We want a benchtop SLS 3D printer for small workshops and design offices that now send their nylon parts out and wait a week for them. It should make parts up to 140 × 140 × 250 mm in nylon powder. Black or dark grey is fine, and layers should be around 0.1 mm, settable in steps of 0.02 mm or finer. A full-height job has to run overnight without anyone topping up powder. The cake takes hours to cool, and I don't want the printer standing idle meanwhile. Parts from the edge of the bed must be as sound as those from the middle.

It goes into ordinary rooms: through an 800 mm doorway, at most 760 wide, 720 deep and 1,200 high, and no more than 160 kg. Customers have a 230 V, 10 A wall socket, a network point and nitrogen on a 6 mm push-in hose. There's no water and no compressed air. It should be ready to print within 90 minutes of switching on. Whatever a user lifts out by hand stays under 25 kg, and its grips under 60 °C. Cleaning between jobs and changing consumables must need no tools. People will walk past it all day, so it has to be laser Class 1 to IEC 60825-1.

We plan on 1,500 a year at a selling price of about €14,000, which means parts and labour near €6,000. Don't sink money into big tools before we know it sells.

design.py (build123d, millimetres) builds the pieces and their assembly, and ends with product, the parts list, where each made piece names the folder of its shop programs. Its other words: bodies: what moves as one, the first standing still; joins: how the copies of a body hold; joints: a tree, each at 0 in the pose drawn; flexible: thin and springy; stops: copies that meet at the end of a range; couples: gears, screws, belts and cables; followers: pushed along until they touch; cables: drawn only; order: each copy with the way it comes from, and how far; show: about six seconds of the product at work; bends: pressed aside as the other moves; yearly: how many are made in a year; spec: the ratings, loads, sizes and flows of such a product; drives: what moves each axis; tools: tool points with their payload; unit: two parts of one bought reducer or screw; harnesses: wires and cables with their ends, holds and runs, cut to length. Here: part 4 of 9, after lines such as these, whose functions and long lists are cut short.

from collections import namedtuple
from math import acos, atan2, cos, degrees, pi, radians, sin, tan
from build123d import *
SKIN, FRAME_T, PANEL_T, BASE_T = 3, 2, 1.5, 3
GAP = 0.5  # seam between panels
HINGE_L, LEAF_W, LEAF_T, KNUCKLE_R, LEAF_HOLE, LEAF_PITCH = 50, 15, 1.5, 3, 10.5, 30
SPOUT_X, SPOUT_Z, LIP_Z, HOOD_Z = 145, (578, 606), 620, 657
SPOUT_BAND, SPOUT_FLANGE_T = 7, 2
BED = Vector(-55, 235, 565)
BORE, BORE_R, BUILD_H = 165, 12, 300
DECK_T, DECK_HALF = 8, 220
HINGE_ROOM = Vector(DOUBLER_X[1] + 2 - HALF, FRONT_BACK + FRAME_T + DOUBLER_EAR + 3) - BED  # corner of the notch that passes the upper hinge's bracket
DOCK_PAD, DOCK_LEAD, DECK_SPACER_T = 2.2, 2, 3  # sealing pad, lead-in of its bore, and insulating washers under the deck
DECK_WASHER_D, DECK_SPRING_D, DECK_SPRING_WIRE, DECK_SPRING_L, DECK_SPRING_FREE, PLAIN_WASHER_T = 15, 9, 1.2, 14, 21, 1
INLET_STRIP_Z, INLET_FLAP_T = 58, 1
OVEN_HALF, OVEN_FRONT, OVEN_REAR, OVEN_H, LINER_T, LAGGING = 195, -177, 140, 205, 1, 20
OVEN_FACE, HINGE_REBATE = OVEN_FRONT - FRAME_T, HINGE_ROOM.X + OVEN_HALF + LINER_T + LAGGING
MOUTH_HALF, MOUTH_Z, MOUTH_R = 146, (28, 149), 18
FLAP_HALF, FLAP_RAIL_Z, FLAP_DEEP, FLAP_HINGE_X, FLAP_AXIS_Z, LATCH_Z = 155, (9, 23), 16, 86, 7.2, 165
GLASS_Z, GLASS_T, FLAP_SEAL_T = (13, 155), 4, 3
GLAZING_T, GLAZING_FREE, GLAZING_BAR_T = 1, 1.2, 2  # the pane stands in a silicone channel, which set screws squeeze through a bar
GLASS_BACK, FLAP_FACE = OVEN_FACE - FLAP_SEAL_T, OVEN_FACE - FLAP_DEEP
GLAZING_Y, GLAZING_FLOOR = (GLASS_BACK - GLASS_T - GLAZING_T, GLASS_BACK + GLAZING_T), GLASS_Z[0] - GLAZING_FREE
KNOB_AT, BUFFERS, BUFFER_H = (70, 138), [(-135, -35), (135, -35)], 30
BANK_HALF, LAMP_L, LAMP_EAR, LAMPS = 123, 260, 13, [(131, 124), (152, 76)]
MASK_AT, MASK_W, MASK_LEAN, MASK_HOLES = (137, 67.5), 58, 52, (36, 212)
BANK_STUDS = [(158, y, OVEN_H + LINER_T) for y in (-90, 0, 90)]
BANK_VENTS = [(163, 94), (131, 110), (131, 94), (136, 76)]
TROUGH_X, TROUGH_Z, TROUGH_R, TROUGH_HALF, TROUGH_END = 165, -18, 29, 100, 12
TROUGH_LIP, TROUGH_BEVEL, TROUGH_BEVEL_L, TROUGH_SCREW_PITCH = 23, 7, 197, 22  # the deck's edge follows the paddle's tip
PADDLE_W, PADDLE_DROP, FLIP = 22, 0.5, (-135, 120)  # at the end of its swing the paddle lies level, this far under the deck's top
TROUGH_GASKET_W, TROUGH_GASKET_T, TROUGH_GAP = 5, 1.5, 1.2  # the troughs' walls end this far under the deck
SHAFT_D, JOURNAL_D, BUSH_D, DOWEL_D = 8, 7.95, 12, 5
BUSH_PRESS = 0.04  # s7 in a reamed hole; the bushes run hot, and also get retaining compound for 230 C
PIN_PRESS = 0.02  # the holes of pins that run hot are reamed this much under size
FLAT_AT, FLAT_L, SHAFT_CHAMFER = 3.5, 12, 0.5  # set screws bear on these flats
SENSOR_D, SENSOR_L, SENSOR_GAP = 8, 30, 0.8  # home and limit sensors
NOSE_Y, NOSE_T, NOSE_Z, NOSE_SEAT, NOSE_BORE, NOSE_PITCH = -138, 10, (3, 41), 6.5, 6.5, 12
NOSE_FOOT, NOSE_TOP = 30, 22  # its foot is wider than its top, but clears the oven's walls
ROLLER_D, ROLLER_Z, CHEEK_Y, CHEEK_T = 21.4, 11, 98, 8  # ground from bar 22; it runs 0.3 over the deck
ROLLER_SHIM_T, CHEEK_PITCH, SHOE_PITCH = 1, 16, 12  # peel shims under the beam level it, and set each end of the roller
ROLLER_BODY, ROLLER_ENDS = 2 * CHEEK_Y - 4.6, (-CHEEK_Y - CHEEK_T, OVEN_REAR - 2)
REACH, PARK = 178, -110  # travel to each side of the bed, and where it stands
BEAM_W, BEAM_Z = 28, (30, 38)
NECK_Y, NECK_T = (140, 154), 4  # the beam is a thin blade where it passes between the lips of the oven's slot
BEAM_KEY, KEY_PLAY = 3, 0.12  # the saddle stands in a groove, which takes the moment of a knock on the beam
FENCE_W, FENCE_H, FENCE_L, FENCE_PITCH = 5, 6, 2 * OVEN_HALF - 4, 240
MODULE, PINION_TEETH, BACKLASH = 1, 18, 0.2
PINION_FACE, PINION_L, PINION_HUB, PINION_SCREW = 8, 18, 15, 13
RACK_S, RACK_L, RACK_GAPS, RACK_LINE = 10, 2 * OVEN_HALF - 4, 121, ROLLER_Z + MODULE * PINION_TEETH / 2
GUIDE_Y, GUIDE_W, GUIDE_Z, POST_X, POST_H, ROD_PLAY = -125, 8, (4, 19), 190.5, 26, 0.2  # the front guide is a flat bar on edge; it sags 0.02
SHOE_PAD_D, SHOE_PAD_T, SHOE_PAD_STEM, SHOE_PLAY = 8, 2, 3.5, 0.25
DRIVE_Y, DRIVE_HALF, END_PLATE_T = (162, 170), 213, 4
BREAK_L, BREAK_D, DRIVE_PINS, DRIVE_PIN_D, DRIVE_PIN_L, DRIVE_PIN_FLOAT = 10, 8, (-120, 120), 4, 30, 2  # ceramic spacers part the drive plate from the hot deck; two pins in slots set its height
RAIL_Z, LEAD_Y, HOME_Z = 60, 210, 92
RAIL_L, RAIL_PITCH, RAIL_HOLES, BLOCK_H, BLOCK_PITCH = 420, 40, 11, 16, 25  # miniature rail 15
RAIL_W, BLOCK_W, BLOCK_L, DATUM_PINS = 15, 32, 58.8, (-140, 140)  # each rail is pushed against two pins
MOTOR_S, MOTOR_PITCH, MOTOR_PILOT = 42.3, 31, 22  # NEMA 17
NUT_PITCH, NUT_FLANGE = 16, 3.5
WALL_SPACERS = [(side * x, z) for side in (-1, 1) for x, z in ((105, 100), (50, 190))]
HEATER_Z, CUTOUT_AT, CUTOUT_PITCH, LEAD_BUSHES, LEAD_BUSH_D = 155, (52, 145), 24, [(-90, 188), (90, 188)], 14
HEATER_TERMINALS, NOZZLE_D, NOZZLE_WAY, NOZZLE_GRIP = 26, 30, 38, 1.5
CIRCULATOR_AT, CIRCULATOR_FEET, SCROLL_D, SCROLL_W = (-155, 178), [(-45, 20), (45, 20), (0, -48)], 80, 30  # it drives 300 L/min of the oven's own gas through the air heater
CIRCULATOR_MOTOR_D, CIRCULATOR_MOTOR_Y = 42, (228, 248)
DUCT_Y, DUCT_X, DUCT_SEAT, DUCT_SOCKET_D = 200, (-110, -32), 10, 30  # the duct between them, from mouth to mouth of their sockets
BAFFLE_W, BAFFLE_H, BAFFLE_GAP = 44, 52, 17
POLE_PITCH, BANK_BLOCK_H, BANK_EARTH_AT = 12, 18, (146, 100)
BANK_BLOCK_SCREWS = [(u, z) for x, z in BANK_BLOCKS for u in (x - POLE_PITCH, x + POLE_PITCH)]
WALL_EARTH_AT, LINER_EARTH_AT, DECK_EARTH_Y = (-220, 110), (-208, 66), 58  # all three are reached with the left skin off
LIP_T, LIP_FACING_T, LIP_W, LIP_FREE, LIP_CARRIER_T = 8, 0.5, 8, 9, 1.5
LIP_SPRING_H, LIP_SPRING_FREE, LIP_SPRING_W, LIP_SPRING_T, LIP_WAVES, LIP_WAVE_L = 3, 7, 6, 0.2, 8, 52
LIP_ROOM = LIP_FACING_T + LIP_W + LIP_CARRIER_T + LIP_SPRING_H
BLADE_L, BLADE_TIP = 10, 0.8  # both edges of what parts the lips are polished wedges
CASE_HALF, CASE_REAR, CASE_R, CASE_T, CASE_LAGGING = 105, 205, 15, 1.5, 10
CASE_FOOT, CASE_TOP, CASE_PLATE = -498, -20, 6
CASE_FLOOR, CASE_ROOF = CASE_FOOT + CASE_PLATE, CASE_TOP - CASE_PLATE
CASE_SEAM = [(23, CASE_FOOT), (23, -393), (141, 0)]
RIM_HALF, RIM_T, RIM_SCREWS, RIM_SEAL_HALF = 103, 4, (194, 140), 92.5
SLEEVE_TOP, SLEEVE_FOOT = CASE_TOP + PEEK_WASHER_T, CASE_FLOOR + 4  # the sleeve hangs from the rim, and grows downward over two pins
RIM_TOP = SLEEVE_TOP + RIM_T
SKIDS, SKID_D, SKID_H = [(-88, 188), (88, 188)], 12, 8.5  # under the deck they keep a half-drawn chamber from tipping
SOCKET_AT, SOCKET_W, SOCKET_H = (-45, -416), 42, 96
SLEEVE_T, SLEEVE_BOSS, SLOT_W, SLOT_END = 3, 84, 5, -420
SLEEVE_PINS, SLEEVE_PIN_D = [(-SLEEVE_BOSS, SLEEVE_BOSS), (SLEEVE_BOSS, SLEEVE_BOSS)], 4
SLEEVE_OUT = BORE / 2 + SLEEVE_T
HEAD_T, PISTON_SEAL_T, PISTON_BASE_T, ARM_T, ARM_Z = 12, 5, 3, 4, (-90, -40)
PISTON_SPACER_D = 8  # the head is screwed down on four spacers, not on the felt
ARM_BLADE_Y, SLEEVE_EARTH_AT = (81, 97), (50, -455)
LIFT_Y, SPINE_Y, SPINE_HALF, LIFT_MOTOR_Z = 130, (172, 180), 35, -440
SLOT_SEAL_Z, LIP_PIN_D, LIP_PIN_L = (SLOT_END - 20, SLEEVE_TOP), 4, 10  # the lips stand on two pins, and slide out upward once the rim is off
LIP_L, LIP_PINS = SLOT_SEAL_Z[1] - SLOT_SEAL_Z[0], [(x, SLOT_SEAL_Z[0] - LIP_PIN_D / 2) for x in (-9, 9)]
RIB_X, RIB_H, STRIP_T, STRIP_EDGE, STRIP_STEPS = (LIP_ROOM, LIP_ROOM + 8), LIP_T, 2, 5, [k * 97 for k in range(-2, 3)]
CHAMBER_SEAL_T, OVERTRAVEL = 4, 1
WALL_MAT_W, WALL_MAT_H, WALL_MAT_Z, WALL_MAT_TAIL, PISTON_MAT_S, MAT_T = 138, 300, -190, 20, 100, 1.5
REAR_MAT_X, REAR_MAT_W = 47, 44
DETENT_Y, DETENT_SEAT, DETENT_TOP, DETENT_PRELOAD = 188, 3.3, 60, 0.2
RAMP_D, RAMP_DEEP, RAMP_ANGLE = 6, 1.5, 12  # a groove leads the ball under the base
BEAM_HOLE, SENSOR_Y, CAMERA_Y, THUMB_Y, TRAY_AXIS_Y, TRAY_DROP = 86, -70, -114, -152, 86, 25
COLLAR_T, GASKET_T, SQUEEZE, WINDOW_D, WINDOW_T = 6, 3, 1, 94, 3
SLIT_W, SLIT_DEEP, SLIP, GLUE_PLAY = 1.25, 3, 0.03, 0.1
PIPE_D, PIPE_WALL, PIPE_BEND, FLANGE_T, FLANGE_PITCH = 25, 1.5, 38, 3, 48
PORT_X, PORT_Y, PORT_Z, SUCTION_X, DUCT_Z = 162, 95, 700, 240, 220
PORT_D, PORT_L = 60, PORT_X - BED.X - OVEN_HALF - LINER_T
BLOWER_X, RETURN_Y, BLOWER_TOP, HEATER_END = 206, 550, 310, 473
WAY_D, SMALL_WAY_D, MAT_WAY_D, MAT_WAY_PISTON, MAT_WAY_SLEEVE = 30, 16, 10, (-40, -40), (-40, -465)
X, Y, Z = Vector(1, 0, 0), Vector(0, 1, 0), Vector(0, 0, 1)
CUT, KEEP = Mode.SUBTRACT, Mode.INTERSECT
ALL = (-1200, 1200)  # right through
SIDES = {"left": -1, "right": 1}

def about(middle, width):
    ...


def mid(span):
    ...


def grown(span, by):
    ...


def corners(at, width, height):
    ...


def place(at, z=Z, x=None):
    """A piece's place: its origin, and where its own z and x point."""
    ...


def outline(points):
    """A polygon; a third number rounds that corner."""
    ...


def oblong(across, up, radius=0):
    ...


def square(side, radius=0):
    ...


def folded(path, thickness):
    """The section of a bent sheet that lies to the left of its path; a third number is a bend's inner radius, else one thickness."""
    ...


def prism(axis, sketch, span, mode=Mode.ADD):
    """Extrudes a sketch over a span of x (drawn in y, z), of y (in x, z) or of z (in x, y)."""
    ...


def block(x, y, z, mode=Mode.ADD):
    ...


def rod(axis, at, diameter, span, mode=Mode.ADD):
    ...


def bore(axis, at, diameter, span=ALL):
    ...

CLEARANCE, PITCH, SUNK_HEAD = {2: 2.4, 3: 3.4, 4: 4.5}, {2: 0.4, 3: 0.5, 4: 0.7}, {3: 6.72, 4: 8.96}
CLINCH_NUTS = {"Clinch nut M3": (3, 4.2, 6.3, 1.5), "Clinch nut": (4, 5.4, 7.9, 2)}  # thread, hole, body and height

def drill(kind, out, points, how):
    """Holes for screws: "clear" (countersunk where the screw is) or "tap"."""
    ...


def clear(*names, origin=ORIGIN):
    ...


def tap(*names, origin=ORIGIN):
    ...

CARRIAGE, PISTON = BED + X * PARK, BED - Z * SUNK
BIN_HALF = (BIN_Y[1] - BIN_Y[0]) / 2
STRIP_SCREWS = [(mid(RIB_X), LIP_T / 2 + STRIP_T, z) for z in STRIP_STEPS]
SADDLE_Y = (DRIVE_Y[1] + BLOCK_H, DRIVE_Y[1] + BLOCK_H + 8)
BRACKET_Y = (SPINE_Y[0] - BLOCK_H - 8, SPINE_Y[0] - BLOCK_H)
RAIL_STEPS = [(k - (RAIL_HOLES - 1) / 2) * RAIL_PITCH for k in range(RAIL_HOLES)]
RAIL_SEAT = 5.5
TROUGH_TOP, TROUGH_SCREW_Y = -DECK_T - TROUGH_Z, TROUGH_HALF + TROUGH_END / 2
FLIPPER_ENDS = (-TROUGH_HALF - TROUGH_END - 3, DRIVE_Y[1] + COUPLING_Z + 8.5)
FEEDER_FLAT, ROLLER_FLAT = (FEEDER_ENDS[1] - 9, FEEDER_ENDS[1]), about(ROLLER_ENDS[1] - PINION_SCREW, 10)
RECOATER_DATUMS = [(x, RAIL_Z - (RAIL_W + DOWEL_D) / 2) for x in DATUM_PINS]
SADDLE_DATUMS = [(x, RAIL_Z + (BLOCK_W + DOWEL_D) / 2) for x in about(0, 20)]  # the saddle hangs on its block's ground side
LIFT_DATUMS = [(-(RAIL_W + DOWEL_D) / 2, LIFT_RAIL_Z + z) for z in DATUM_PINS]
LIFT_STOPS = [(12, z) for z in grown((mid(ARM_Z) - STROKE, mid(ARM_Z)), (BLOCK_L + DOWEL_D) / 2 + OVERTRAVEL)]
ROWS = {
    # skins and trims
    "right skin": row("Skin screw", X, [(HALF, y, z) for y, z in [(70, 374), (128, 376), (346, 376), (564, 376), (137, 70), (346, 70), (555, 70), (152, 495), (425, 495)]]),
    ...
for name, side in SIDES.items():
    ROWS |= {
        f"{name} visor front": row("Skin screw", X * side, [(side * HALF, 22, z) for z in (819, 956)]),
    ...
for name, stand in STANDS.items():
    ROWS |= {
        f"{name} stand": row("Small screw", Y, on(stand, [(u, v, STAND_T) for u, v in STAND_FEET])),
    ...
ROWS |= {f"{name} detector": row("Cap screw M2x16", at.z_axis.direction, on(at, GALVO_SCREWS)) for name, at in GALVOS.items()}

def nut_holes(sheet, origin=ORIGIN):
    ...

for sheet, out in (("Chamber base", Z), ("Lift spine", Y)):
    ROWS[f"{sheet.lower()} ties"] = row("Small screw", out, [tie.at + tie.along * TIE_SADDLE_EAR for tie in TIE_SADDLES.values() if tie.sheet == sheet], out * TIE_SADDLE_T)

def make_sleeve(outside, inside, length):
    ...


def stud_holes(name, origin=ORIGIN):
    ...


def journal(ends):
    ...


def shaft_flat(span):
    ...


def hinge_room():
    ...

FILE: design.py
def make_deck_spring():
    return make_sleeve(DECK_SPRING_D, DECK_SPRING_D - 2 * DECK_SPRING_WIRE, DECK_SPRING_L)


def make_powder_fence():
    """Keeps what the roller spills from the guide bar and the rack."""
    with BuildPart() as fence:
        block(about(0, FENCE_L), about(0, FENCE_W), (0, FENCE_H))
        for x in about(0, FENCE_PITCH):
            bore("z", (x, 0), 3)
    return fence.part


def sight_lines(span):
    """Ways for the beam, the infrared sensor and the camera."""
    prism("z", square(BEAM_HOLE, 6), span, CUT)
    prism("z", oblong(about(0, 50), about(SENSOR_Y, 34), 12), span, CUT)
    prism("z", oblong(about(0, 50), about(CAMERA_Y, 32), 6), span, CUT)


def make_oven_liner():
    with BuildPart() as liner:
        prism("y", folded([(-DECK_HALF, 0), (-OVEN_HALF, 0), (-OVEN_HALF, OVEN_H), (OVEN_HALF, OVEN_H), (OVEN_HALF, 0), (DECK_HALF, 0)], LINER_T), (OVEN_FRONT + PANEL_T, OVEN_REAR))
        sight_lines(ALL)
        bore("z", (0, THUMB_Y), 5)
        stud_holes("banks", BED)
        prism("x", oblong(about(0, 2 * BIN_HALF), (SPOUT_Z[0] - BED.Z, SPOUT_Z[1] - BED.Z), 1), (0, DECK_HALF), CUT)  # powder inlet
        nut_holes("Oven liner", BED)
        bore("x", (PORT_Y - BED.Y, PORT_Z - BED.Z), PIPE_D - 2 * PIPE_WALL, (0, DECK_HALF))
        hinge_room()
        clear("deck", "collar", "tray hinge", origin=BED)
    return liner.part


def make_inlet_flap():
    """Hangs over the powder inlet: falling powder pushes it aside, and it keeps the hot gas out of the bin."""
    with BuildPart() as flap:
        prism("x", oblong(about(0, 2 * BIN_HALF), (SPOUT_Z[0] - BED.Z + 4, INLET_STRIP_Z + 7), 2), (OVEN_HALF - INLET_FLAP_T, OVEN_HALF))
        clear("inlet strip", origin=BED)
    return flap.part


def make_inlet_strip():
    with BuildPart() as strip:
        prism("x", oblong(about(0, 2 * BIN_HALF), about(INLET_STRIP_Z, 14), 2), (OVEN_HALF - INLET_FLAP_T - PANEL_T, OVEN_HALF - INLET_FLAP_T))
        clear("inlet strip", origin=BED)
    return strip.part


def oven_mouth(margin=0):
    return oblong(about(0, 2 * (MOUTH_HALF + margin)), grown(MOUTH_Z, margin), MOUTH_R + margin)


def make_liner_front():
    with BuildPart() as front:
        block(about(0, 2 * (OVEN_HALF + LINER_T)), (OVEN_FRONT, OVEN_FRONT + PANEL_T), (0, OVEN_H + LINER_T))
        prism("y", oven_mouth(), ALL, CUT)
        bore("y", (0, LATCH_Z), 13)
        nut_holes("Liner front", BED)
    return front.part


def make_oven_front_plate():
    with BuildPart() as plate:
        block(about(0, 2 * (OVEN_HALF + LINER_T)), (OVEN_FACE, OVEN_FRONT), (-52, OVEN_H + LINER_T))
        prism("y", oven_mouth(), ALL, CUT)
        prism("y", oblong(about(0, 2 * CASE_HALF + 6), (-100, 0.5 - DECK_T), 4), ALL, CUT)  # the chamber passes under
        bore("y", (0, LATCH_Z), 12.2)
        clear("oven front", "flap hinges", origin=BED)
    return plate.part


def beam_slot(low, high, spare=2, radius=3):
    prism("y", oblong(about(0, 2 * (REACH + spare) + BEAM_W), (low, high), radius), ALL, CUT)


def nozzle_ways(margin=0):
    for at in ((0, HEATER_Z), CIRCULATOR_AT):
        bore("y", at, NOZZLE_WAY + margin)


def rear_ways():
    """Room for the cut-out and for the lamp leads' bushes."""
    bore("y", CUTOUT_AT, 38)
    for at in LEAD_BUSHES:
        bore("y", at, LEAD_BUSH_D + 1)


def make_oven_rear_wall():
    with BuildPart() as wall:
        block(about(0, 2 * DRIVE_HALF), (OVEN_REAR, OVEN_REAR + FRAME_T), (0, OVEN_H + LAGGING))
        prism("y", oblong((WALL_EARTH_AT[0] - 6, 0), about(WALL_EARTH_AT[1], 14), 3), (OVEN_REAR, OVEN_REAR + FRAME_T))  # ear for its earth stud
        beam_slot(*grown(BEAM_Z, 1))
        nozzle_ways()
        for at in LEAD_BUSHES:
            bore("y", at, LEAD_BUSH_D + 0.3)
        clear("rack", "rear wall", origin=BED)
        nut_holes("Oven rear wall", BED)
    return wall.part


def make_rear_insulation():
    with BuildPart() as board:
        block(about(0, 2 * DRIVE_HALF), (OVEN_REAR + FRAME_T, DRIVE_Y[0]), (mid(BEAM_Z) + RIB_X[1] + 1, OVEN_H + LAGGING))
        nozzle_ways(3)
        rear_ways()
        for at in WALL_SPACERS + BANK_BLOCK_SCREWS:
            bore("y", at, 11)
    return board.part


def make_beam_seal():
    """The sponge of one lip, at its free size: it closes round the blade that runs along the seam"""
    with BuildPart() as lip:
        block((LIP_FACING_T, LIP_FACING_T + LIP_FREE), about(0, LIP_T), about(0, LIP_L))
    return lip.part


def make_lip_facing(blade, thickness):
    """The tape on a sponge's face, as it lies round the blade"""
    (near, far), (heel, toe) = grown(blade, BLADE_L * BLADE_TIP / (thickness - BLADE_TIP)), grown(blade, -BLADE_L)
    face = [(0, -LIP_L / 2), (0, near), (thickness / 2, heel), (thickness / 2, toe), (0, far), (0, LIP_L / 2)]
    with BuildPart() as facing:
        prism("y", outline([(x + LIP_FACING_T, z) for x, z in face] + face[::-1]), about(0, LIP_T))
    return facing.part


def make_lip_carrier():
    back = LIP_ROOM - LIP_SPRING_H
    with BuildPart() as carrier:
        block((back - LIP_CARRIER_T, back), about(0, LIP_T - GAP), about(0, LIP_L - 2 * GAP))
    return carrier.part


def make_lip_spring():
    """Squeezed by 4, it shuts the seam with 10 kPa, and follows the sponge's set and the facing's wear."""
    rise, step = LIP_SPRING_H / 2, LIP_WAVE_L / 2
    middle, start = LIP_ROOM - rise, -LIP_WAVES * step
    with BuildPart() as spring:
        with BuildSketch(Plane.XZ):
            with BuildLine():
                for x in (middle, middle + LIP_SPRING_T):
                    for k in range(2 * LIP_WAVES):
                        SagittaArc((x, start + k * step), (x, start + (k + 1) * step), rise * (-1) ** k)
                for z in (start, -start):
                    Line((middle, z), (middle + LIP_SPRING_T, z))
            make_face()
        extrude(amount=LIP_SPRING_W / 2, both=True)
    return spring.part


def make_lip_rib():
    """With its strip it forms a channel on the rear wall, from which the lip slides out to the left"""
    with BuildPart() as rib:
        block(RIB_X, about(0, RIB_H), about(0, LIP_L))
        drill("Cap screw M3x8", Y, STRIP_SCREWS, "tap")
        for side in SIDES.values():
            drill("Small screw", Z * side, [(mid(RIB_X), 0, side * (LIP_L / 2 + PANEL_T))], "tap")
    return rib.part


def make_lip_stop():
    with BuildPart() as plate:
        prism("z", oblong(about(0, 2 * RIB_X[1]), about(0, RIB_H - GAP), 1), (0, PANEL_T))
        for x in about(0, 2 * mid(RIB_X)):
            bore("z", (x, 0), CLEARANCE[3])
    return plate.part


def make_liner_seal():
    """Bonded into the corner between the liner and the rear wall"""
    half, top, band = OVEN_HALF + LINER_T, OVEN_H + LINER_T, 12
    with BuildPart() as seal:
        prism("y", oblong(about(0, 2 * (half + band)), (2 * LINER_T, top + band), 2), (OVEN_REAR - GASKET_T, OVEN_REAR))
        prism("y", oblong(about(0, 2 * half), (-band, top), 2 * LINER_T), ALL, CUT)
    return seal.part


def side_board():
    block((0, LAGGING), (OVEN_FRONT + PANEL_T, OVEN_REAR - GASKET_T), (6, OVEN_H + LINER_T))


def make_left_insulation():
    with BuildPart() as board:
        side_board()
        block((0, HINGE_REBATE), (OVEN_FRONT, HINGE_ROOM.Y), ALL, CUT)
        prism("x", oblong((LINER_EARTH_AT[1] - 16, LINER_EARTH_AT[1] + 46), (0, 24), 5.5), ALL, CUT)
    return board.part


def make_right_insulation():
    with BuildPart() as board:
        side_board()
        prism("x", oblong(about(0, 2 * (BIN_HALF + SPOUT_BAND + 1)), (0, 70), 5.5), ALL, CUT)
        prism("x", oblong((OVEN_FRONT - 10, PORT_Y - BED.Y + 31), about(PORT_Z - BED.Z, 62), 5.5), ALL, CUT)
    return board.part


def make_top_insulation():
    with BuildPart() as board:
        block(about(0, 2 * (OVEN_HALF + LINER_T + LAGGING)), (OVEN_FRONT + PANEL_T, OVEN_REAR - GASKET_T), (0, LAGGING))
        prism("z", oblong(about(0, 152), (OVEN_FRONT - 10, 111), 6), ALL, CUT)
    return board.part


def make_gas_port():
    with BuildPart() as port:
        rod("z", (0, 0), PORT_D, (-PORT_L, 0))
        bore("z", (0, 0), PIPE_D - 2 * PIPE_WALL)
        drill("Panel screw", Z, [(x, 0, 0) for x in about(0, FLANGE_PITCH)], "tap")
    return port.part


def door_rail_section():
    (low, high), front, back, groove = FLAP_RAIL_Z, FLAP_FACE, OVEN_FACE - GAP, (GLAZING_Y[0] - GLAZING_BAR_T - 1, GLAZING_Y[1])
    return outline([(front, low, 0.5), (back, low, 0.5), (back, high, 0.5), (groove[1], high, 0.5), (groove[1], GLAZING_FLOOR), (groove[0], GLAZING_FLOOR), (groove[0], high, 0.5), (front, high, 0.5)])


def glazing_section():
    """At its free size. Its walls take the 0.3 by which the hot rail outgrows the pane at each end."""
    (front, back), (near, far), top = GLAZING_Y, grown(GLAZING_Y, -GLAZING_FREE), FLAP_RAIL_Z[1]
    return outline([(front, GLAZING_FLOOR), (back, GLAZING_FLOOR), (back, top), (far, top), (far, GLASS_Z[0]), (near, GLASS_Z[0]), (near, top), (front, top)])


def make_glazing_channel():
    with BuildPart() as channel:
        prism("x", glazing_section(), about(0, 2 * FLAP_HALF))
    return channel.part


def make_glazing_bar():
    with BuildPart() as bar:
        block(about(0, 2 * FLAP_HALF), (GLAZING_Y[0] - GLAZING_BAR_T, GLAZING_Y[0]), (GLAZING_FLOOR, FLAP_RAIL_Z[1]))
    return bar.part


def make_oven_door_rail():
    with BuildPart() as rail:
        prism("x", door_rail_section(), about(0, 2 * FLAP_HALF))
        tap("flap rail", "glazing", origin=BED)
    return rail.part


def make_oven_door_glass():
    low, high = GLASS_Z
    with BuildPart() as glass:
        prism("y", outline([(-FLAP_HALF, low), (FLAP_HALF, low), (FLAP_HALF, high, MOUTH_R), (-FLAP_HALF, high, MOUTH_R)]), (GLASS_BACK - GLASS_T, GLASS_BACK))
    return glass.part


def make_oven_door_seal():
    with BuildPart() as seal:
        prism("y", oven_mouth(4.5), (GLASS_BACK - SQUEEZE, OVEN_FACE))  # free thickness: the latched pane squeezes it by a quarter
        prism("y", oven_mouth(-0.5), ALL, CUT)
    return seal.part


def make_oven_door_knob():
    with BuildPart() as knob:
        revolve(Plane.XZ * outline([(0, 0), (11, 0), (11, 2), (6, 4, 2), (6, 10, 2), (11, 12), (11, 16, 2), (0, 16)]), Axis.Z)
    return knob.part


def make_buffer():
    with BuildPart() as buffer:
        revolve(Plane.XZ * outline([(0, 0), (10, 0), (7, BUFFER_H, 2), (0, BUFFER_H)]), Axis.Z)
    return buffer.part


def make_hinge_block():
    with BuildPart() as pad:
        prism("y", oblong(about(0, HINGE_L), about(0, 9), 1), (-FLAP_DEEP, 0))
        for x in about(0, LEAF_PITCH):
            bore("y", (x, 0), CLEARANCE[3])
    return pad.part


def make_latch_housing():
    with BuildPart() as housing:
        rod("y", (0, 0), 16, (-FLAP_SEAL_T - GLASS_T + 0.1, 0))
        rod("y", (0, 0), 12, (0, 8))
        bore("y", (0, 0), 6.1)
    return housing.part


def make_latch_button():
    seat, toe = -FLAP_SEAL_T - GLASS_T, GLASS_Z[1] - LATCH_Z - 6
    with BuildPart() as button:
        rod("y", (0, 0), 6, (seat, 8))
        prism("y", outline([(-18.5, toe), (18.5, toe), (18.5, toe + 6), (7, toe + 6, 2), (7, 7, 6), (-7, 7, 6), (-7, toe + 6, 2), (-18.5, toe + 6)]), (seat - 3, seat))
        prism("z", oblong(about(0, 37), (seat - 14, seat), 2), (toe, toe + 3))
        for side in SIDES.values():  # ramps draw the pane in against its seal
            prism("z", outline([(side * 8, seat), (side * 19, seat), (side * 19, seat - 2 * SQUEEZE)]), ALL, CUT)
    return button.part


def make_lamp_housing():
    with BuildPart() as housing:
        prism("y", folded([(158, 45), (178, 59), (178, OVEN_H), (145, OVEN_H)], LINER_T), about(0, 2 * BANK_HALF))
        for x, y, _ in BANK_STUDS:
            bore("z", (x, y), CLEARANCE[3], (OVEN_H - 5, OVEN_H))
    return housing.part


def make_lamp_end_plate():
    with BuildPart() as plate:
        prism("y", outline([(180, 185, 3), (112, 185, 3), (112, 97, 3), (156, 41, 3), (180, 57, 3)]), about(0, PANEL_T))
        prism("y", outline([(154, 65, 2), (172, 68, 2), (172, 58, 2), (157, 49, 2)]), ALL, CUT)  # window and holes air the lamps' seals
        for at in BANK_VENTS:
            bore("y", at, 4)
        for x, z in LAMPS:
            bore("y", (x, z), 14.4)
            bore("y", (x + LAMP_EAR, z), CLINCH_NUTS["Clinch nut M3"][1])
    return plate.part


def make_lamp_reflector():
    x, z = LAMPS[0]
    with BuildPart() as reflector:
        prism("y", folded([(x - 6, z - 21), (x + 18, z - 14), (x + 18, z + 14), (x - 17, z + 24)], LINER_T), about(0, 2 * BANK_HALF))  # the short lip leaves the whole bed lit
    return reflector.part


def make_lamp_mask():
    with BuildPart() as mask:
        block(about(0, MASK_W), about(0, 2 * BANK_HALF), (0, LINER_T))
        prism("z", oblong(about(0, MASK_W - 16), about(0, 2 * BANK_HALF - 56), 2), ALL, CUT)
        for at in corners((0, 0), *MASK_HOLES):
            bore("z", at, CLEARANCE[4])
    return mask.part


def make_quartz_lamp():
    """Ear and leads lie at the rear on both sides. The filament is cold over its middle 100, which lifts the bed's front and rear edges."""
    seat = BANK_HALF + PANEL_T
    with BuildPart() as lamp:
        rod("y", (0, 0), 11, about(0, LAMP_L))
        for side in SIDES.values():
            rod("y", (0, 0), 14, (side * (LAMP_L / 2 - 20), side * LAMP_L / 2))
        block((0, LAMP_EAR + 4), (seat, seat + 2), about(0, 9))
        bore("y", (LAMP_EAR, 0), CLEARANCE[3])
    return lamp.part


def make_lead_bush():
    with BuildPart() as bush:
        rod("z", (0, 0), LEAD_BUSH_D, (OVEN_REAR - 1 - DRIVE_Y[1], 0))
        rod("z", (0, 0), 20, (0, 3))
        bore("z", (0, 0), 7)
    return bush.part


def make_terminal_block():
    with BuildPart() as terminals:
        prism("z", oblong(about(0, 4 * POLE_PITCH - 2), about(0, BANK_BLOCK_H), 2), (0, 15))
        with Locations(*[(x, 0, 15) for x in about(0, 2 * POLE_PITCH)]):
            CounterBoreHole(CLEARANCE[3] / 2, 3, 9)
        for x in (*about(0, POLE_PITCH), *about(0, 3 * POLE_PITCH)):
            bore("y", (x, 6), 3.6)
            for y in about(0, 8):
                bore("z", (x, y), 4.4, (12, 15))
    return terminals.part


def tabs(spots, span, width=6.3):
    for x, y in spots:
        block(about(x, 0.8), about(y, width), span)


def make_cut_out():
    with BuildPart() as switch:
        prism("z", oblong(about(0, CUTOUT_PITCH + 8), about(0, 10), 4), (0, 0.5))
        rod("z", (0, 0), 16, (0, 13))
        tabs([(x, 0) for x in about(0, 10)], (13, 22))
        for x in about(0, CUTOUT_PITCH):
            bore("z", (x, 0), CLEARANCE[3])
    return switch.part


def oval_flange():
    return oblong(about(0, FLANGE_PITCH + 14), about(0, 40), 19)

def make_air_heater():
    length = HEATER_END - BED.Y - DRIVE_Y[1]
    with BuildPart() as heater:
        rod("z", (0, 0), NOZZLE_D, (OVEN_REAR - 3 - DRIVE_Y[1], DECK_SPACER_T))
        prism("z", oblong(about(0, 74), about(0, 44), 10), (DECK_SPACER_T, DECK_SPACER_T + 2))
        rod("z", (0, 0), 38, (DECK_SPACER_T, length))
        prism("z", oval_flange(), (length - 6, length))
        block((0, HEATER_TERMINALS), about(0, 14), about(LEAD_Y - DRIVE_Y[1], 26))
        for z in (-8, 0, 8):
            bore("x", (0, LEAD_Y - DRIVE_Y[1] + z), 3, about(HEATER_TERMINALS, 12))
        rod("y", (0, DUCT_Y - DRIVE_Y[1]), DUCT_SOCKET_D, (DUCT_X[1], 0))
        bore("y", (0, DUCT_Y - DRIVE_Y[1]), PIPE_D - 2 * PIPE_WALL, (DUCT_X[1], 0))
        bore("y", (0, DUCT_Y - DRIVE_Y[1]), PIPE_D + 2 * GLUE_PLAY, (DUCT_X[1], DUCT_X[1] + DUCT_SEAT + 1))
        bore("z", (0, 0), 27)
        for x in about(0, 60):
            bore("z", (x, 0), CLEARANCE[4], (0, DECK_SPACER_T + 2))
        for x in about(0, FLANGE_PITCH):
            bore("z", (x, 0), 4, (length - 6, length))
    return heater.part


def make_circulator():
    """A hot-gas blower: its snout draws from under the oven's roof, and a cooling disc on the long shaft shields its motor."""
    foot, outlet, mouth = DRIVE_Y[1] + DECK_SPACER_T, (DUCT_Y, HEATER_Z - CIRCULATOR_AT[1]), DUCT_X[0] - CIRCULATOR_AT[0]
    with BuildPart() as blower:
        rod("y", (0, 0), NOZZLE_D, (OVEN_REAR - 3, DUCT_Y))
        prism("y", outline([(-52, 27, 6), (-52, 10, 6), (-8, -55, 6), (8, -55, 6), (52, 10, 6), (52, 27, 6)]), (foot, foot + 2))
        rod("y", (0, 0), SCROLL_D, about(DUCT_Y, SCROLL_W + 2))
        rod("x", outlet, DUCT_SOCKET_D, (0, mouth))
        for diameter, span in ((14, (DUCT_Y, CIRCULATOR_MOTOR_Y[0])), (50, about(CIRCULATOR_MOTOR_Y[0] - 6, 5)), (CIRCULATOR_MOTOR_D, CIRCULATOR_MOTOR_Y)):
            rod("y", (0, 0), diameter, span)
        bore("y", (0, 0), SCROLL_D - 8, about(DUCT_Y, SCROLL_W - 6))
        bore("y", (0, 0), 27, (OVEN_REAR - 3, DUCT_Y))
        bore("x", outlet, PIPE_D - 2 * PIPE_WALL, (0, mouth))
        bore("x", outlet, PIPE_D + 2 * GLUE_PLAY, (mouth - DUCT_SEAT - 1, mouth))
        for at in CIRCULATOR_FEET:
            bore("y", at, CLEARANCE[4])
    return blower.part


def make_heater_duct():
    with BuildPart() as duct:
        rod("x", (DUCT_Y, HEATER_Z), PIPE_D, grown(DUCT_X, DUCT_SEAT))
        bore("x", (DUCT_Y, HEATER_Z), PIPE_D - 2 * PIPE_WALL)
    return duct.part


def make_nozzle_baffle():
    """Spreads the heater's jet along the rear wall, so that no draught crosses the bed"""
    half, foot = BAFFLE_H / 2, BAFFLE_H / 2 + 10
    with BuildPart() as baffle:
        prism("x", folded([(-foot, 0), (-half, 0), (-half, BAFFLE_GAP), (half, BAFFLE_GAP), (half, 0), (foot, 0)], LINER_T), about(0, BAFFLE_W))
    return baffle.part


# ---------------------------------------------------------------- troughs, flippers and recoater

def make_trough():
    with BuildPart() as trough:
        rod("y", (0, 0), 2 * (TROUGH_R + LINER_T), about(0, 2 * (TROUGH_HALF + TROUGH_END)))
        bore("y", (0, 0), 2 * TROUGH_R)
        block(ALL, ALL, (0, 100), CUT)
        for side in SIDES.values():
            block((side * TROUGH_R, side * (TROUGH_R + LINER_T)), about(0, 2 * (TROUGH_HALF + TROUGH_END)), (0, TROUGH_TOP - TROUGH_GAP))
        for y in about(0, 2 * TROUGH_SCREW_Y):
            bore("x", (y, TROUGH_TOP / 2), CLEARANCE[3])
    return trough.part


def make_trough_gasket():
    with BuildPart() as strip:  # free thickness
        block(about(0, TROUGH_GASKET_W), about(0, 2 * (TROUGH_HALF + TROUGH_END)), (-TROUGH_GASKET_T, 0))
    return strip.part


def make_trough_end():
    with BuildPart() as end:
        rod("y", (0, 0), 2 * TROUGH_R, about(0, TROUGH_END))
        block(ALL, ALL, (0, 100), CUT)
        block(about(0, 2 * TROUGH_R), about(0, TROUGH_END), (0, TROUGH_TOP))
        bore("y", (0, 0), BUSH_D)
        drill("Plate screw", Z, [(x, 0, -TROUGH_Z) for x in about(0, TROUGH_SCREW_PITCH)], "tap")
        for side in SIDES.values():
            drill("Small screw", X * side, [(side * (TROUGH_R + LINER_T), 0, TROUGH_TOP / 2)], "tap")
    return end.part


def make_flipper_shaft():
    with BuildPart() as shaft:
        journal(FLIPPER_ENDS)
        shaft_flat((FLIPPER_ENDS[1] - FLAT_L, FLIPPER_ENDS[1]))
    return shaft.part


def make_flipper_paddle():
    top = -TROUGH_Z - PADDLE_DROP
    with BuildPart() as paddle:
        prism("y", folded([(PANEL_T / 2, JOURNAL_D / 2), (PANEL_T / 2, top), (-PADDLE_W, top)], PANEL_T), about(0, 2 * TROUGH_HALF - 1))
        chamfer(paddle.edges().filter_by(Axis.Z).group_by(Axis.X)[0], PANEL_T)
    return paddle.part


def make_drive_plate():
    (near, far), foot = about(TROUGH_X, 56), TROUGH_Z - 47  # an ear for each flipper's motor
    right = [(near, -DECK_T - 2, 6), (near, foot, 4), (far, foot, 4), (far, -DECK_T, 6), (DRIVE_HALF, -DECK_T), (DRIVE_HALF, OVEN_H)]
    with BuildPart() as plate:
        prism("y", outline(right + [(-p[0], *p[1:]) for p in right[::-1]]), DRIVE_Y)
        for side in SIDES.values():
            bore("y", (side * TROUGH_X, TROUGH_Z), 10)
        beam_slot(*grown(BEAM_Z, 2), 5, 5.5)
        nozzle_ways()
        rear_ways()
        for at in RECOATER_DATUMS:
            bore("y", at, DOWEL_D)
        with BuildSketch(Plane.XZ):  # the deck grows along these slots
            with Locations(*[(x, -DECK_T / 2) for x in DRIVE_PINS]):
                SlotOverall(DRIVE_PIN_D + SLIP + DRIVE_PIN_FLOAT, DRIVE_PIN_D + SLIP)
        extrude(amount=-DRIVE_Y[1], mode=CUT)
        clear("drive plate", "wall spacers", origin=BED)
        tap("recoater rail", "left end plate", "right end plate", "left stand", "right stand", "air heater", "circulator", origin=BED)
    return plate.part


def end_plate(top=RAIL_Z + 23):
    prism("x", oblong((DRIVE_Y[0] - 2, LEAD_Y + 23), (RAIL_Z - 23, top), 3), (0, END_PLATE_T))
    for z in about(RAIL_Z, 28):
        bore("x", (mid(DRIVE_Y), z), CLEARANCE[4])


def make_recoater_motor_plate():
    with BuildPart() as plate:
        end_plate(HOME_Z + 10)
        bore("x", (mid(SADDLE_Y), HOME_Z), SENSOR_D + 0.5)
        bore("x", (LEAD_Y, RAIL_Z), MOTOR_PILOT + 0.3)
        for at in corners((LEAD_Y, RAIL_Z), MOTOR_PITCH, MOTOR_PITCH):
            bore("x", at, CLEARANCE[3])
    return plate.part


def make_recoater_bearing_plate():
    with BuildPart() as plate:
        end_plate()
        bore("x", (LEAD_Y, RAIL_Z), BUSH_D)
    return plate.part


def rail_section(play):
    half, waist, high = RAIL_W / 2 + play, 6.3 + play, 10 + play
    right = [(half, 0), (half, 4.5), (waist, 5.8), (waist, 6.8), (half, 8), (half, high)]
    return outline(right + [(-u, v) for u, v in right[::-1]])


def make_rail():
    with BuildPart() as rail:
        prism("x", rail_section(0), about(0, RAIL_L))
        with Locations(*[(x, 0, 10) for x in RAIL_STEPS]):
            CounterBoreHole(1.75, 3, 10 - RAIL_SEAT)
    return rail.part


def make_rail_block():
    with BuildPart() as carriage:
        block(about(0, 43.4), about(0, BLOCK_W), (4, BLOCK_H))
        block(about(0, BLOCK_L), about(0, 31), (4, BLOCK_H - 0.6))
        prism("x", rail_section(0.05), ALL, CUT)
        for at in corners((0, 0), BLOCK_PITCH, BLOCK_PITCH):
            bore("z", at, 3, (BLOCK_H - 4.5, BLOCK_H))
    return carriage.part


def make_lead_nut():
    with BuildPart() as nut:
        rod("z", (0, 0), 10.2, (-10, 5))
        rod("z", (0, 0), 22, (0, NUT_FLANGE))
        bore("z", (0, 0), SHAFT_D + 0.1)
        with PolarLocations(NUT_PITCH / 2, 4):
            Hole(1.75)
    return nut.part


def make_recoater_saddle():
    foot = BEAM_Z[1] - BEAM_KEY
    with BuildPart() as saddle:
        prism("y", outline([(-18, foot), (18, foot), (18, HOME_Z + 6, 1), (8, HOME_Z + 6, 1), (8, RAIL_Z + 25, 8), (-18, RAIL_Z + 25, 1)]), SADDLE_Y)  # the horn is the home flag
        block(about(0, 10), (SADDLE_Y[1], LEAD_Y + 10), about(RAIL_Z, 26))
        bore("x", (LEAD_Y, RAIL_Z), 10.4)
        for at in SADDLE_DATUMS:
            bore("y", at, DOWEL_D)
        clear("saddle", origin=CARRIAGE)
        tap("beam", "recoater nut", origin=CARRIAGE)
    return saddle.part


def blade_section(span, middle, thickness):
    """Corners of a blade with a wedge at each edge: along its way, and across."""
    (near, far), (heel, toe) = span, grown(span, -BLADE_L)
    flank = [(near, BLADE_TIP / 2), (heel, thickness / 2), (toe, thickness / 2), (far, BLADE_TIP / 2)]
    return [(u, middle - v) for u, v in flank] + [(u, middle + v) for u, v in flank[::-1]]


def make_recoater_beam():
    right = [(NOSE_TOP / 2, NOSE_Y), (BEAM_W / 2, GUIDE_Y), (BEAM_W / 2, SADDLE_Y[1] + 6)]
    with BuildPart() as beam:
        prism("z", outline(right + [(-x, y) for x, y in right[::-1]]), BEAM_Z)
        block(ALL, (SADDLE_Y[0], SADDLE_Y[1] + KEY_PLAY), (BEAM_Z[1] - BEAM_KEY, BEAM_Z[1]), CUT)
        prism("y", oblong(ALL, ALL) - outline(blade_section(about(0, BEAM_W), mid(BEAM_Z), NECK_T)), NECK_Y, CUT)
        clear("beam", "cheeks", "shoe", origin=CARRIAGE)
        tap("nose", origin=CARRIAGE)
    return beam.part


def make_recoater_cap():
    """Closes the beam's front end, and hides the guide shoe."""
    (low, high), face = NOSE_Z, NOSE_Y - NOSE_T
    with BuildPart() as cap:
        prism("y", outline([(-NOSE_FOOT / 2, low, 2), (NOSE_FOOT / 2, low, 2), (NOSE_TOP / 2, high, 6), (-NOSE_TOP / 2, high, 6)]), (face, NOSE_Y))
        with Locations(*[place((x, face, mid(BEAM_Z)), -Y) for x in about(0, NOSE_PITCH)]):
            CounterBoreHole(CLEARANCE[3] / 2, NOSE_BORE / 2, NOSE_T - NOSE_SEAT)
    return cap.part


def make_roller_cheek():
    with BuildPart() as cheek:
        block(about(0, BEAM_W), about(0, CHEEK_T), (1, BEAM_Z[0] - ROLLER_SHIM_T))
        bore("y", (0, ROLLER_Z), BUSH_D)
        drill("Plate screw", Z, [(x, 0, BEAM_Z[1]) for x in about(0, CHEEK_PITCH)], "tap")
    return cheek.part


def make_recoater_roller():
    with BuildPart() as roller:
        rod("y", (0, 0), ROLLER_D, about(0, ROLLER_BODY))
        chamfer(roller.edges().filter_by(GeomType.CIRCLE), SHAFT_CHAMFER)
        journal(ROLLER_ENDS)
        shaft_flat(ROLLER_FLAT)
    return roller.part


def make_roller_pinion():
    pitch_r, pressure = MODULE * PINION_TEETH / 2, radians(20)
    base_r, tip_r, root_r = pitch_r * cos(pressure), pitch_r + MODULE, pitch_r - 1.25 * MODULE

    def flank(radius, tooth, side):
        roll = acos(base_r / max(radius, base_r))
        half = (pi * MODULE - BACKLASH) / (4 * pitch_r) + tan(pressure) - pressure - tan(roll) + roll
        angle = pi / 2 + 2 * pi * tooth / PINION_TEETH + side * half
        return radius * cos(angle), radius * sin(angle)

    with BuildPart() as pinion:
        with BuildSketch(Plane.XZ):
            with BuildLine():
                for k in range(PINION_TEETH):
                    for side in SIDES.values():
                        Line(flank(root_r, k, side), flank(base_r, k, side))
                        ThreePointArc(*[flank(r, k, side) for r in (base_r, pitch_r, tip_r)])
                    Line(flank(tip_r, k, -1), flank(tip_r, k, 1))
                    Line(flank(root_r, k, 1), flank(root_r, k + 1, -1))
            make_face()
        extrude(amount=PINION_FACE)
        rod("y", (0, 0), PINION_HUB, (-PINION_L, -PINION_FACE))
        bore("y", (0, 0), SHAFT_D)
        bore("x", (-PINION_SCREW, 0), 4, (0, 10))
    return pinion.part


def make_roller_rack():
    line, lean, pitch = RACK_LINE, tan(radians(20)), pi * MODULE
    half_gap = pitch / 4 + BACKLASH / 4
    with BuildPart() as rack:
        block(about(0, RACK_L), (OVEN_REAR - RACK_S, OVEN_REAR), (line - MODULE, line - MODULE + RACK_S))
        with BuildSketch(Plane.XZ):
            with Locations((0, line)):
                with GridLocations(pitch, 1, RACK_GAPS, 1):
                    Polygon((-half_gap - lean * MODULE, -MODULE), (half_gap + lean * MODULE, -MODULE), (half_gap - 1.25 * lean * MODULE, 1.25 * MODULE), (1.25 * lean * MODULE - half_gap, 1.25 * MODULE), align=None)
        extrude(amount=-OVEN_REAR, mode=CUT)
        tap("rack", origin=BED)
    return rack.part


def make_roller_shim():
    with BuildPart() as shim:
        with BuildSketch():
            Rectangle(24, CHEEK_T)
            with GridLocations(mid((CHEEK_PITCH, SHOE_PITCH)), 1, 2, 1):
                SlotCenterToCenter((CHEEK_PITCH - SHOE_PITCH) / 2, CLEARANCE[4], mode=CUT)
        extrude(amount=ROLLER_SHIM_T)
    return shim.part


def make_guide_shoe():
    """It rides on its pad; the window is wide, so that the beam can grow with heat, and its sill keeps the roller from lifting."""
    with BuildPart() as shoe:
        block(about(0, 14), about(0, 24), (1, BEAM_Z[0] - ROLLER_SHIM_T))
        prism("x", oblong(about(0, 20), (GUIDE_Z[0] - SHOE_PLAY, GUIDE_Z[1] + SHOE_PAD_T), 1.8), ALL, CUT)
        bore("z", (0, 0), SHOE_PAD_STEM, (GUIDE_Z[1], BEAM_Z[0]))
        drill("Plate screw", Z, [(0, y, BEAM_Z[1]) for y in about(0, SHOE_PITCH)], "tap")
    return shoe.part


def make_shoe_pad():
    with BuildPart() as pad:
        rod("z", (0, 0), SHOE_PAD_D, (0, SHOE_PAD_T))
        rod("z", (0, 0), SHOE_PAD_STEM + BUSH_PRESS, (0, SHOE_PAD_T + 6))
    return pad.part


def make_guide_post():
    with BuildPart() as post:
        block(about(0, 8), about(0, 24), (0, POST_H))
        prism("x", oblong(about(0, GUIDE_W + ROD_PLAY), (GUIDE_Z[0], GUIDE_Z[1] + ROD_PLAY), 1.6), ALL, CUT)
        bore("z", (0, 0), 4, (GUIDE_Z[1], POST_H))
        drill("Cap screw M4x16", -Z, [(0, y, -DECK_T) for y in about(0, 16)], "tap")
    return post.part


def make_guide_rod():
    with BuildPart() as bar:
        block(about(0, 2 * POST_X + 6), about(0, GUIDE_W), GUIDE_Z)
        chamfer(bar.edges().filter_by(Axis.X), 1)
    return bar.part


# ---------------------------------------------------------------- build chamber

def case_section(play=0):
    return oblong(about(0, 2 * (CASE_HALF - CASE_T) - play), grown((-CASE_HALF, CASE_REAR), -CASE_T), CASE_R - CASE_T)


def make_chamber_base():
    with BuildPart() as base:
        prism("z", case_section(0.4), (CASE_FOOT, CASE_FLOOR))
        with Locations(place((0, DETENT_Y, CASE_FOOT), -Z)):  # the detent's ball drops in here
            CounterSinkHole(1, DETENT_SEAT / 2, CASE_PLATE, 90)
        with Locations((0, CASE_REAR - CASE_T, CASE_FOOT + RAMP_DEEP - RAMP_D / 2)):
            Cylinder(RAMP_D / 2, 4 * RAMP_D, rotation=(90 + RAMP_ANGLE, 0, 0), mode=CUT)
        for at in SLEEVE_PINS:
            bore("z", at, SLEEVE_PIN_D - PIN_PRESS)
        clear("spine foot", origin=BED)
        tap("case front", "case rear", "chamber earth", "chamber base ties", origin=BED)
    return base.part


def make_chamber_top():
    """The hot sleeve passes through it without touching."""
    half, notch, back = SLEEVE_BOSS + 6.5, RIB_X[1] + 4, SLEEVE_OUT + RIB_H + STRIP_T + 5
    right = [(half, -half, 5.5), (half, half, 5.5), (notch, half), (notch, back, 5.5)]
    with BuildPart() as plate:
        prism("z", case_section(), (CASE_ROOF, CASE_TOP))
        prism("z", outline(right + [(-p[0], *p[1:]) for p in right[::-1]]), ALL, CUT)
        bore("z", (0, LIFT_Y), BUSH_D)
        for at in SKIDS:
            bore("z", at, 4)
        clear("spine top", origin=BED)
        tap("chamber rim", "case front", "case rear", "left case front", "right case front", "left case rear", "right case rear", origin=BED)
    return plate.part


def make_chamber_rim():
    with BuildPart() as rim:
        prism("z", square(2 * RIM_HALF, CASE_R - 2), (SLEEVE_TOP, RIM_TOP))
        prism("z", square(BORE, BORE_R), ALL, CUT)
        prism("z", oblong(about(0, SLOT_W), (0, SLEEVE_OUT), 2.2), ALL, CUT)
        clear("sleeve", "chamber rim", origin=BED)
    return rim.part


def make_skid():
    with BuildPart() as skid:
        rod("z", (0, 0), SKID_D, (0, SKID_H))
        fillet(skid.edges().sort_by(Axis.Z)[-1], 3)
        rod("z", (0, 0), 4, (-CASE_PLATE, 0))
    return skid.part


def make_chamber_seal():
    with BuildPart() as seal:
        prism("z", square(2 * RIM_SEAL_HALF, 10), (RIM_TOP, RIM_TOP + CHAMBER_SEAL_T))  # free thickness: the deck's pad squeezes it by 30%
        prism("z", square(2 * SLEEVE_OUT + 1, BORE_R + SLEEVE_T), ALL, CUT)
    return seal.part


def sleeve_section():
    with BuildSketch(mode=Mode.PRIVATE) as section:
        RectangleRounded(2 * SLEEVE_OUT, 2 * SLEEVE_OUT, BORE_R + SLEEVE_T)
        with Locations(*[(x, SLEEVE_OUT + RIB_H / 2) for x in about(0, 2 * mid(RIB_X))]):  # the slot's lips lie between these ribs
            Rectangle(RIB_X[1] - RIB_X[0], RIB_H)
        with GridLocations(2 * SLEEVE_BOSS - 2, 2 * SLEEVE_BOSS - 2, 2, 2):
            RectangleRounded(12, 12, 4)
        RectangleRounded(BORE, BORE, BORE_R, mode=CUT)
    return section.sketch


def make_chamber_sleeve():
    with BuildPart() as sleeve:
        prism("z", sleeve_section(), (SLEEVE_FOOT, SLEEVE_TOP))
        block(about(0, SLOT_W), (0, BORE), (SLOT_END, 0), CUT)  # the lift arm runs here
        bore("y", (0, SLOT_END), SLOT_W, (0, BORE))
        bore("y", MAT_WAY_SLEEVE, MAT_WAY_D, (0, BORE))
        bore("y", SLEEVE_EARTH_AT, 4, (0, BORE))  # for the earth stud; its seat is masked
        for at in LIP_PINS:
            bore("y", at, LIP_PIN_D - PIN_PRESS, (0, BORE))
        for at in SLEEVE_PINS:
            bore("z", at, CLEARANCE[SLEEVE_PIN_D], (SLEEVE_FOOT, SLEEVE_FOOT + 10))
        tap("sleeve", "seal strips", origin=BED)
    return sleeve.part


def make_slot_seal():
    """The same sponge as at the beam. The lift arm parts the lips only below the piston's felt"""
    return make_beam_seal()


def make_seal_strip():
    """Screwed down hard on its rib, it keeps a lip against the wall and leaves it free to follow its spring."""
    with BuildPart() as strip:
        block((STRIP_EDGE, RIB_X[1]), (LIP_T / 2, LIP_T / 2 + STRIP_T), about(0, LIP_L - 2 * GAP))
        drill("Cap screw M3x8", Y, STRIP_SCREWS, "clear")
    return strip.part


def make_lift_spine():
    with BuildPart() as spine:
        block(about(0, 2 * SPINE_HALF), SPINE_Y, (CASE_FLOOR, CASE_ROOF))
        for at in LIFT_DATUMS + LIFT_STOPS:
            bore("y", at, DOWEL_D)
        for screw in ROWS["lift spine ties"].points:
            bore("y", (screw.X - BED.X, screw.Z - BED.Z), 3)
        clear("lift motor plate", origin=BED)
        tap("spine top", "spine foot", "lift rail", "limit plates", origin=BED)
    return spine.part


def make_limit_plate():
    with BuildPart() as plate:
        prism("x", oblong((mid(BRACKET_Y) - 10, SPINE_Y[1] + 1), about(0, 22), 3), (SPINE_HALF, SPINE_HALF + FRAME_T))
        bore("x", (mid(BRACKET_Y), 0), SENSOR_D + 0.5)
        for z in about(0, 12):
            bore("x", (mid(SPINE_Y), z), CLEARANCE[3])
    return plate.part


def make_lift_motor_plate():
    with BuildPart() as plate:
        block(about(0, 2 * SPINE_HALF), (LIFT_Y - 23, SPINE_Y[0]), (LIFT_MOTOR_Z, LIFT_MOTOR_Z + 8))
        prism("z", oblong(about(0, 22), about(SPINE_Y[0], 26), 3.5), ALL, CUT)  # clears the rail
        bore("z", (0, LIFT_Y), MOTOR_PILOT + 0.3)
        clear("lift motor", origin=BED)
        tap("lift motor plate", origin=BED)
    return plate.part


def make_lift_bracket():
    with BuildPart() as bracket:
        block(about(0, 36), BRACKET_Y, ARM_Z)
        block(about(0, 16), (114, BRACKET_Y[0]), ARM_Z)
        block((ARM_T / 2, 8), (97, 114), ARM_Z)
        bore("z", (0, LIFT_Y), 10.4)
        clear("lift bracket", origin=PISTON)
        tap("lift nut", "lift arm", origin=PISTON)
    return bracket.part


def make_lift_arm():
    top = -HEAD_T - PISTON_SEAL_T - PISTON_BASE_T
    with BuildPart() as arm:
        prism("x", outline([(-60, top), (-60, top - 10), (60, ARM_Z[0], 20), (113, ARM_Z[0]), (113, ARM_Z[1]), (72, ARM_Z[1], 6), (72, top)]), about(0, ARM_T))
        prism("y", oblong(ALL, ALL) - outline([p[::-1] for p in blade_section(ARM_Z, 0, ARM_T)[::-1]]), ARM_BLADE_Y, CUT)
        clear("lift arm", origin=PISTON)
    return arm.part


def make_piston_base():
    with BuildPart() as base:
        prism("z", square(BORE - 3, BORE_R), (-HEAD_T - PISTON_SEAL_T - PISTON_BASE_T, -HEAD_T - PISTON_SEAL_T))
        bore("z", MAT_WAY_PISTON, MAT_WAY_D)
        tap("piston", origin=PISTON)
    return base.part


def make_piston_seal():
    span = grown((-HEAD_T - PISTON_SEAL_T, -HEAD_T), SQUEEZE / 2)
    with BuildPart() as seal:  # free size: its edge wipes the bore
        prism("z", square(BORE + 1, BORE_R + 0.5), span)
        prism("z", oblong(about(0, SLOT_W + SQUEEZE), (0, SLEEVE_OUT + SQUEEZE / 2), 1), span)  # fills the slot, and wipes its lips
        prism("z", square(106, 5), ALL, CUT)
        for screw in ROWS["piston"].points:
            bore("z", (screw.X - PISTON.X, screw.Y - PISTON.Y), PISTON_SPACER_D - 0.3)
    return seal.part


def make_piston_head():
    with BuildPart() as head:
        prism("z", square(BORE - 1.5, BORE_R), (-HEAD_T, 0))
        clear("piston", origin=PISTON)
    return head.part


def make_mat(width, height, thickness):
    with BuildPart() as mat:
        block(about(0, width), about(0, height), (0, thickness))
    return mat.part


def make_wall_heater(width=WALL_MAT_W):
    with BuildPart() as mat:
        block(about(0, width), about(0, WALL_MAT_H), (0, MAT_T))
        block(about(0, 24), (-WALL_MAT_H / 2 - WALL_MAT_TAIL, 0), (0, MAT_T))
        block(about(0, 24), (-WALL_MAT_H / 2 - WALL_MAT_TAIL, -WALL_MAT_H / 2 - 6), (0, 7))  # the leads are moulded in here
    return mat.part


def make_chamber_insulation():
    return make_mat(WALL_MAT_W + 12, WALL_MAT_H + 10, CASE_LAGGING)


def make_slot_wall_insulation():
    return make_mat(REAR_MAT_W + 5, WALL_MAT_H + 10, CASE_LAGGING)


def case_wrap(side):
    """The front (-1) or rear (1) shell; they meet on a slanted seam."""
    closed, opened = (-CASE_HALF, CASE_REAR)[::-side]
    path = [(side * CASE_HALF, opened), (side * CASE_HALF, closed, CASE_R - CASE_T), (-side * CASE_HALF, closed, CASE_R - CASE_T), (-side * CASE_HALF, opened)]
    prism("z", folded(path, CASE_T), (CASE_FOOT + 0.8, CASE_TOP))
    prism("x", outline([*[(y + side * GAP / 2, z) for y, z in CASE_SEAM], (opened, 0), (opened, CASE_FOOT)]), ALL, CUT)


def make_chamber_front_shell():
    with BuildPart() as shell:
        case_wrap(-1)
        prism("y", oblong(about(SOCKET_AT[0], SOCKET_W), about(SOCKET_AT[1], SOCKET_H), 4), ALL, CUT)
        clear("case front", "left case front", "right case front", "left seam foot", "right seam foot", "stays inside", "left handle", "right handle", "chamber socket", origin=BED)
    return shell.part
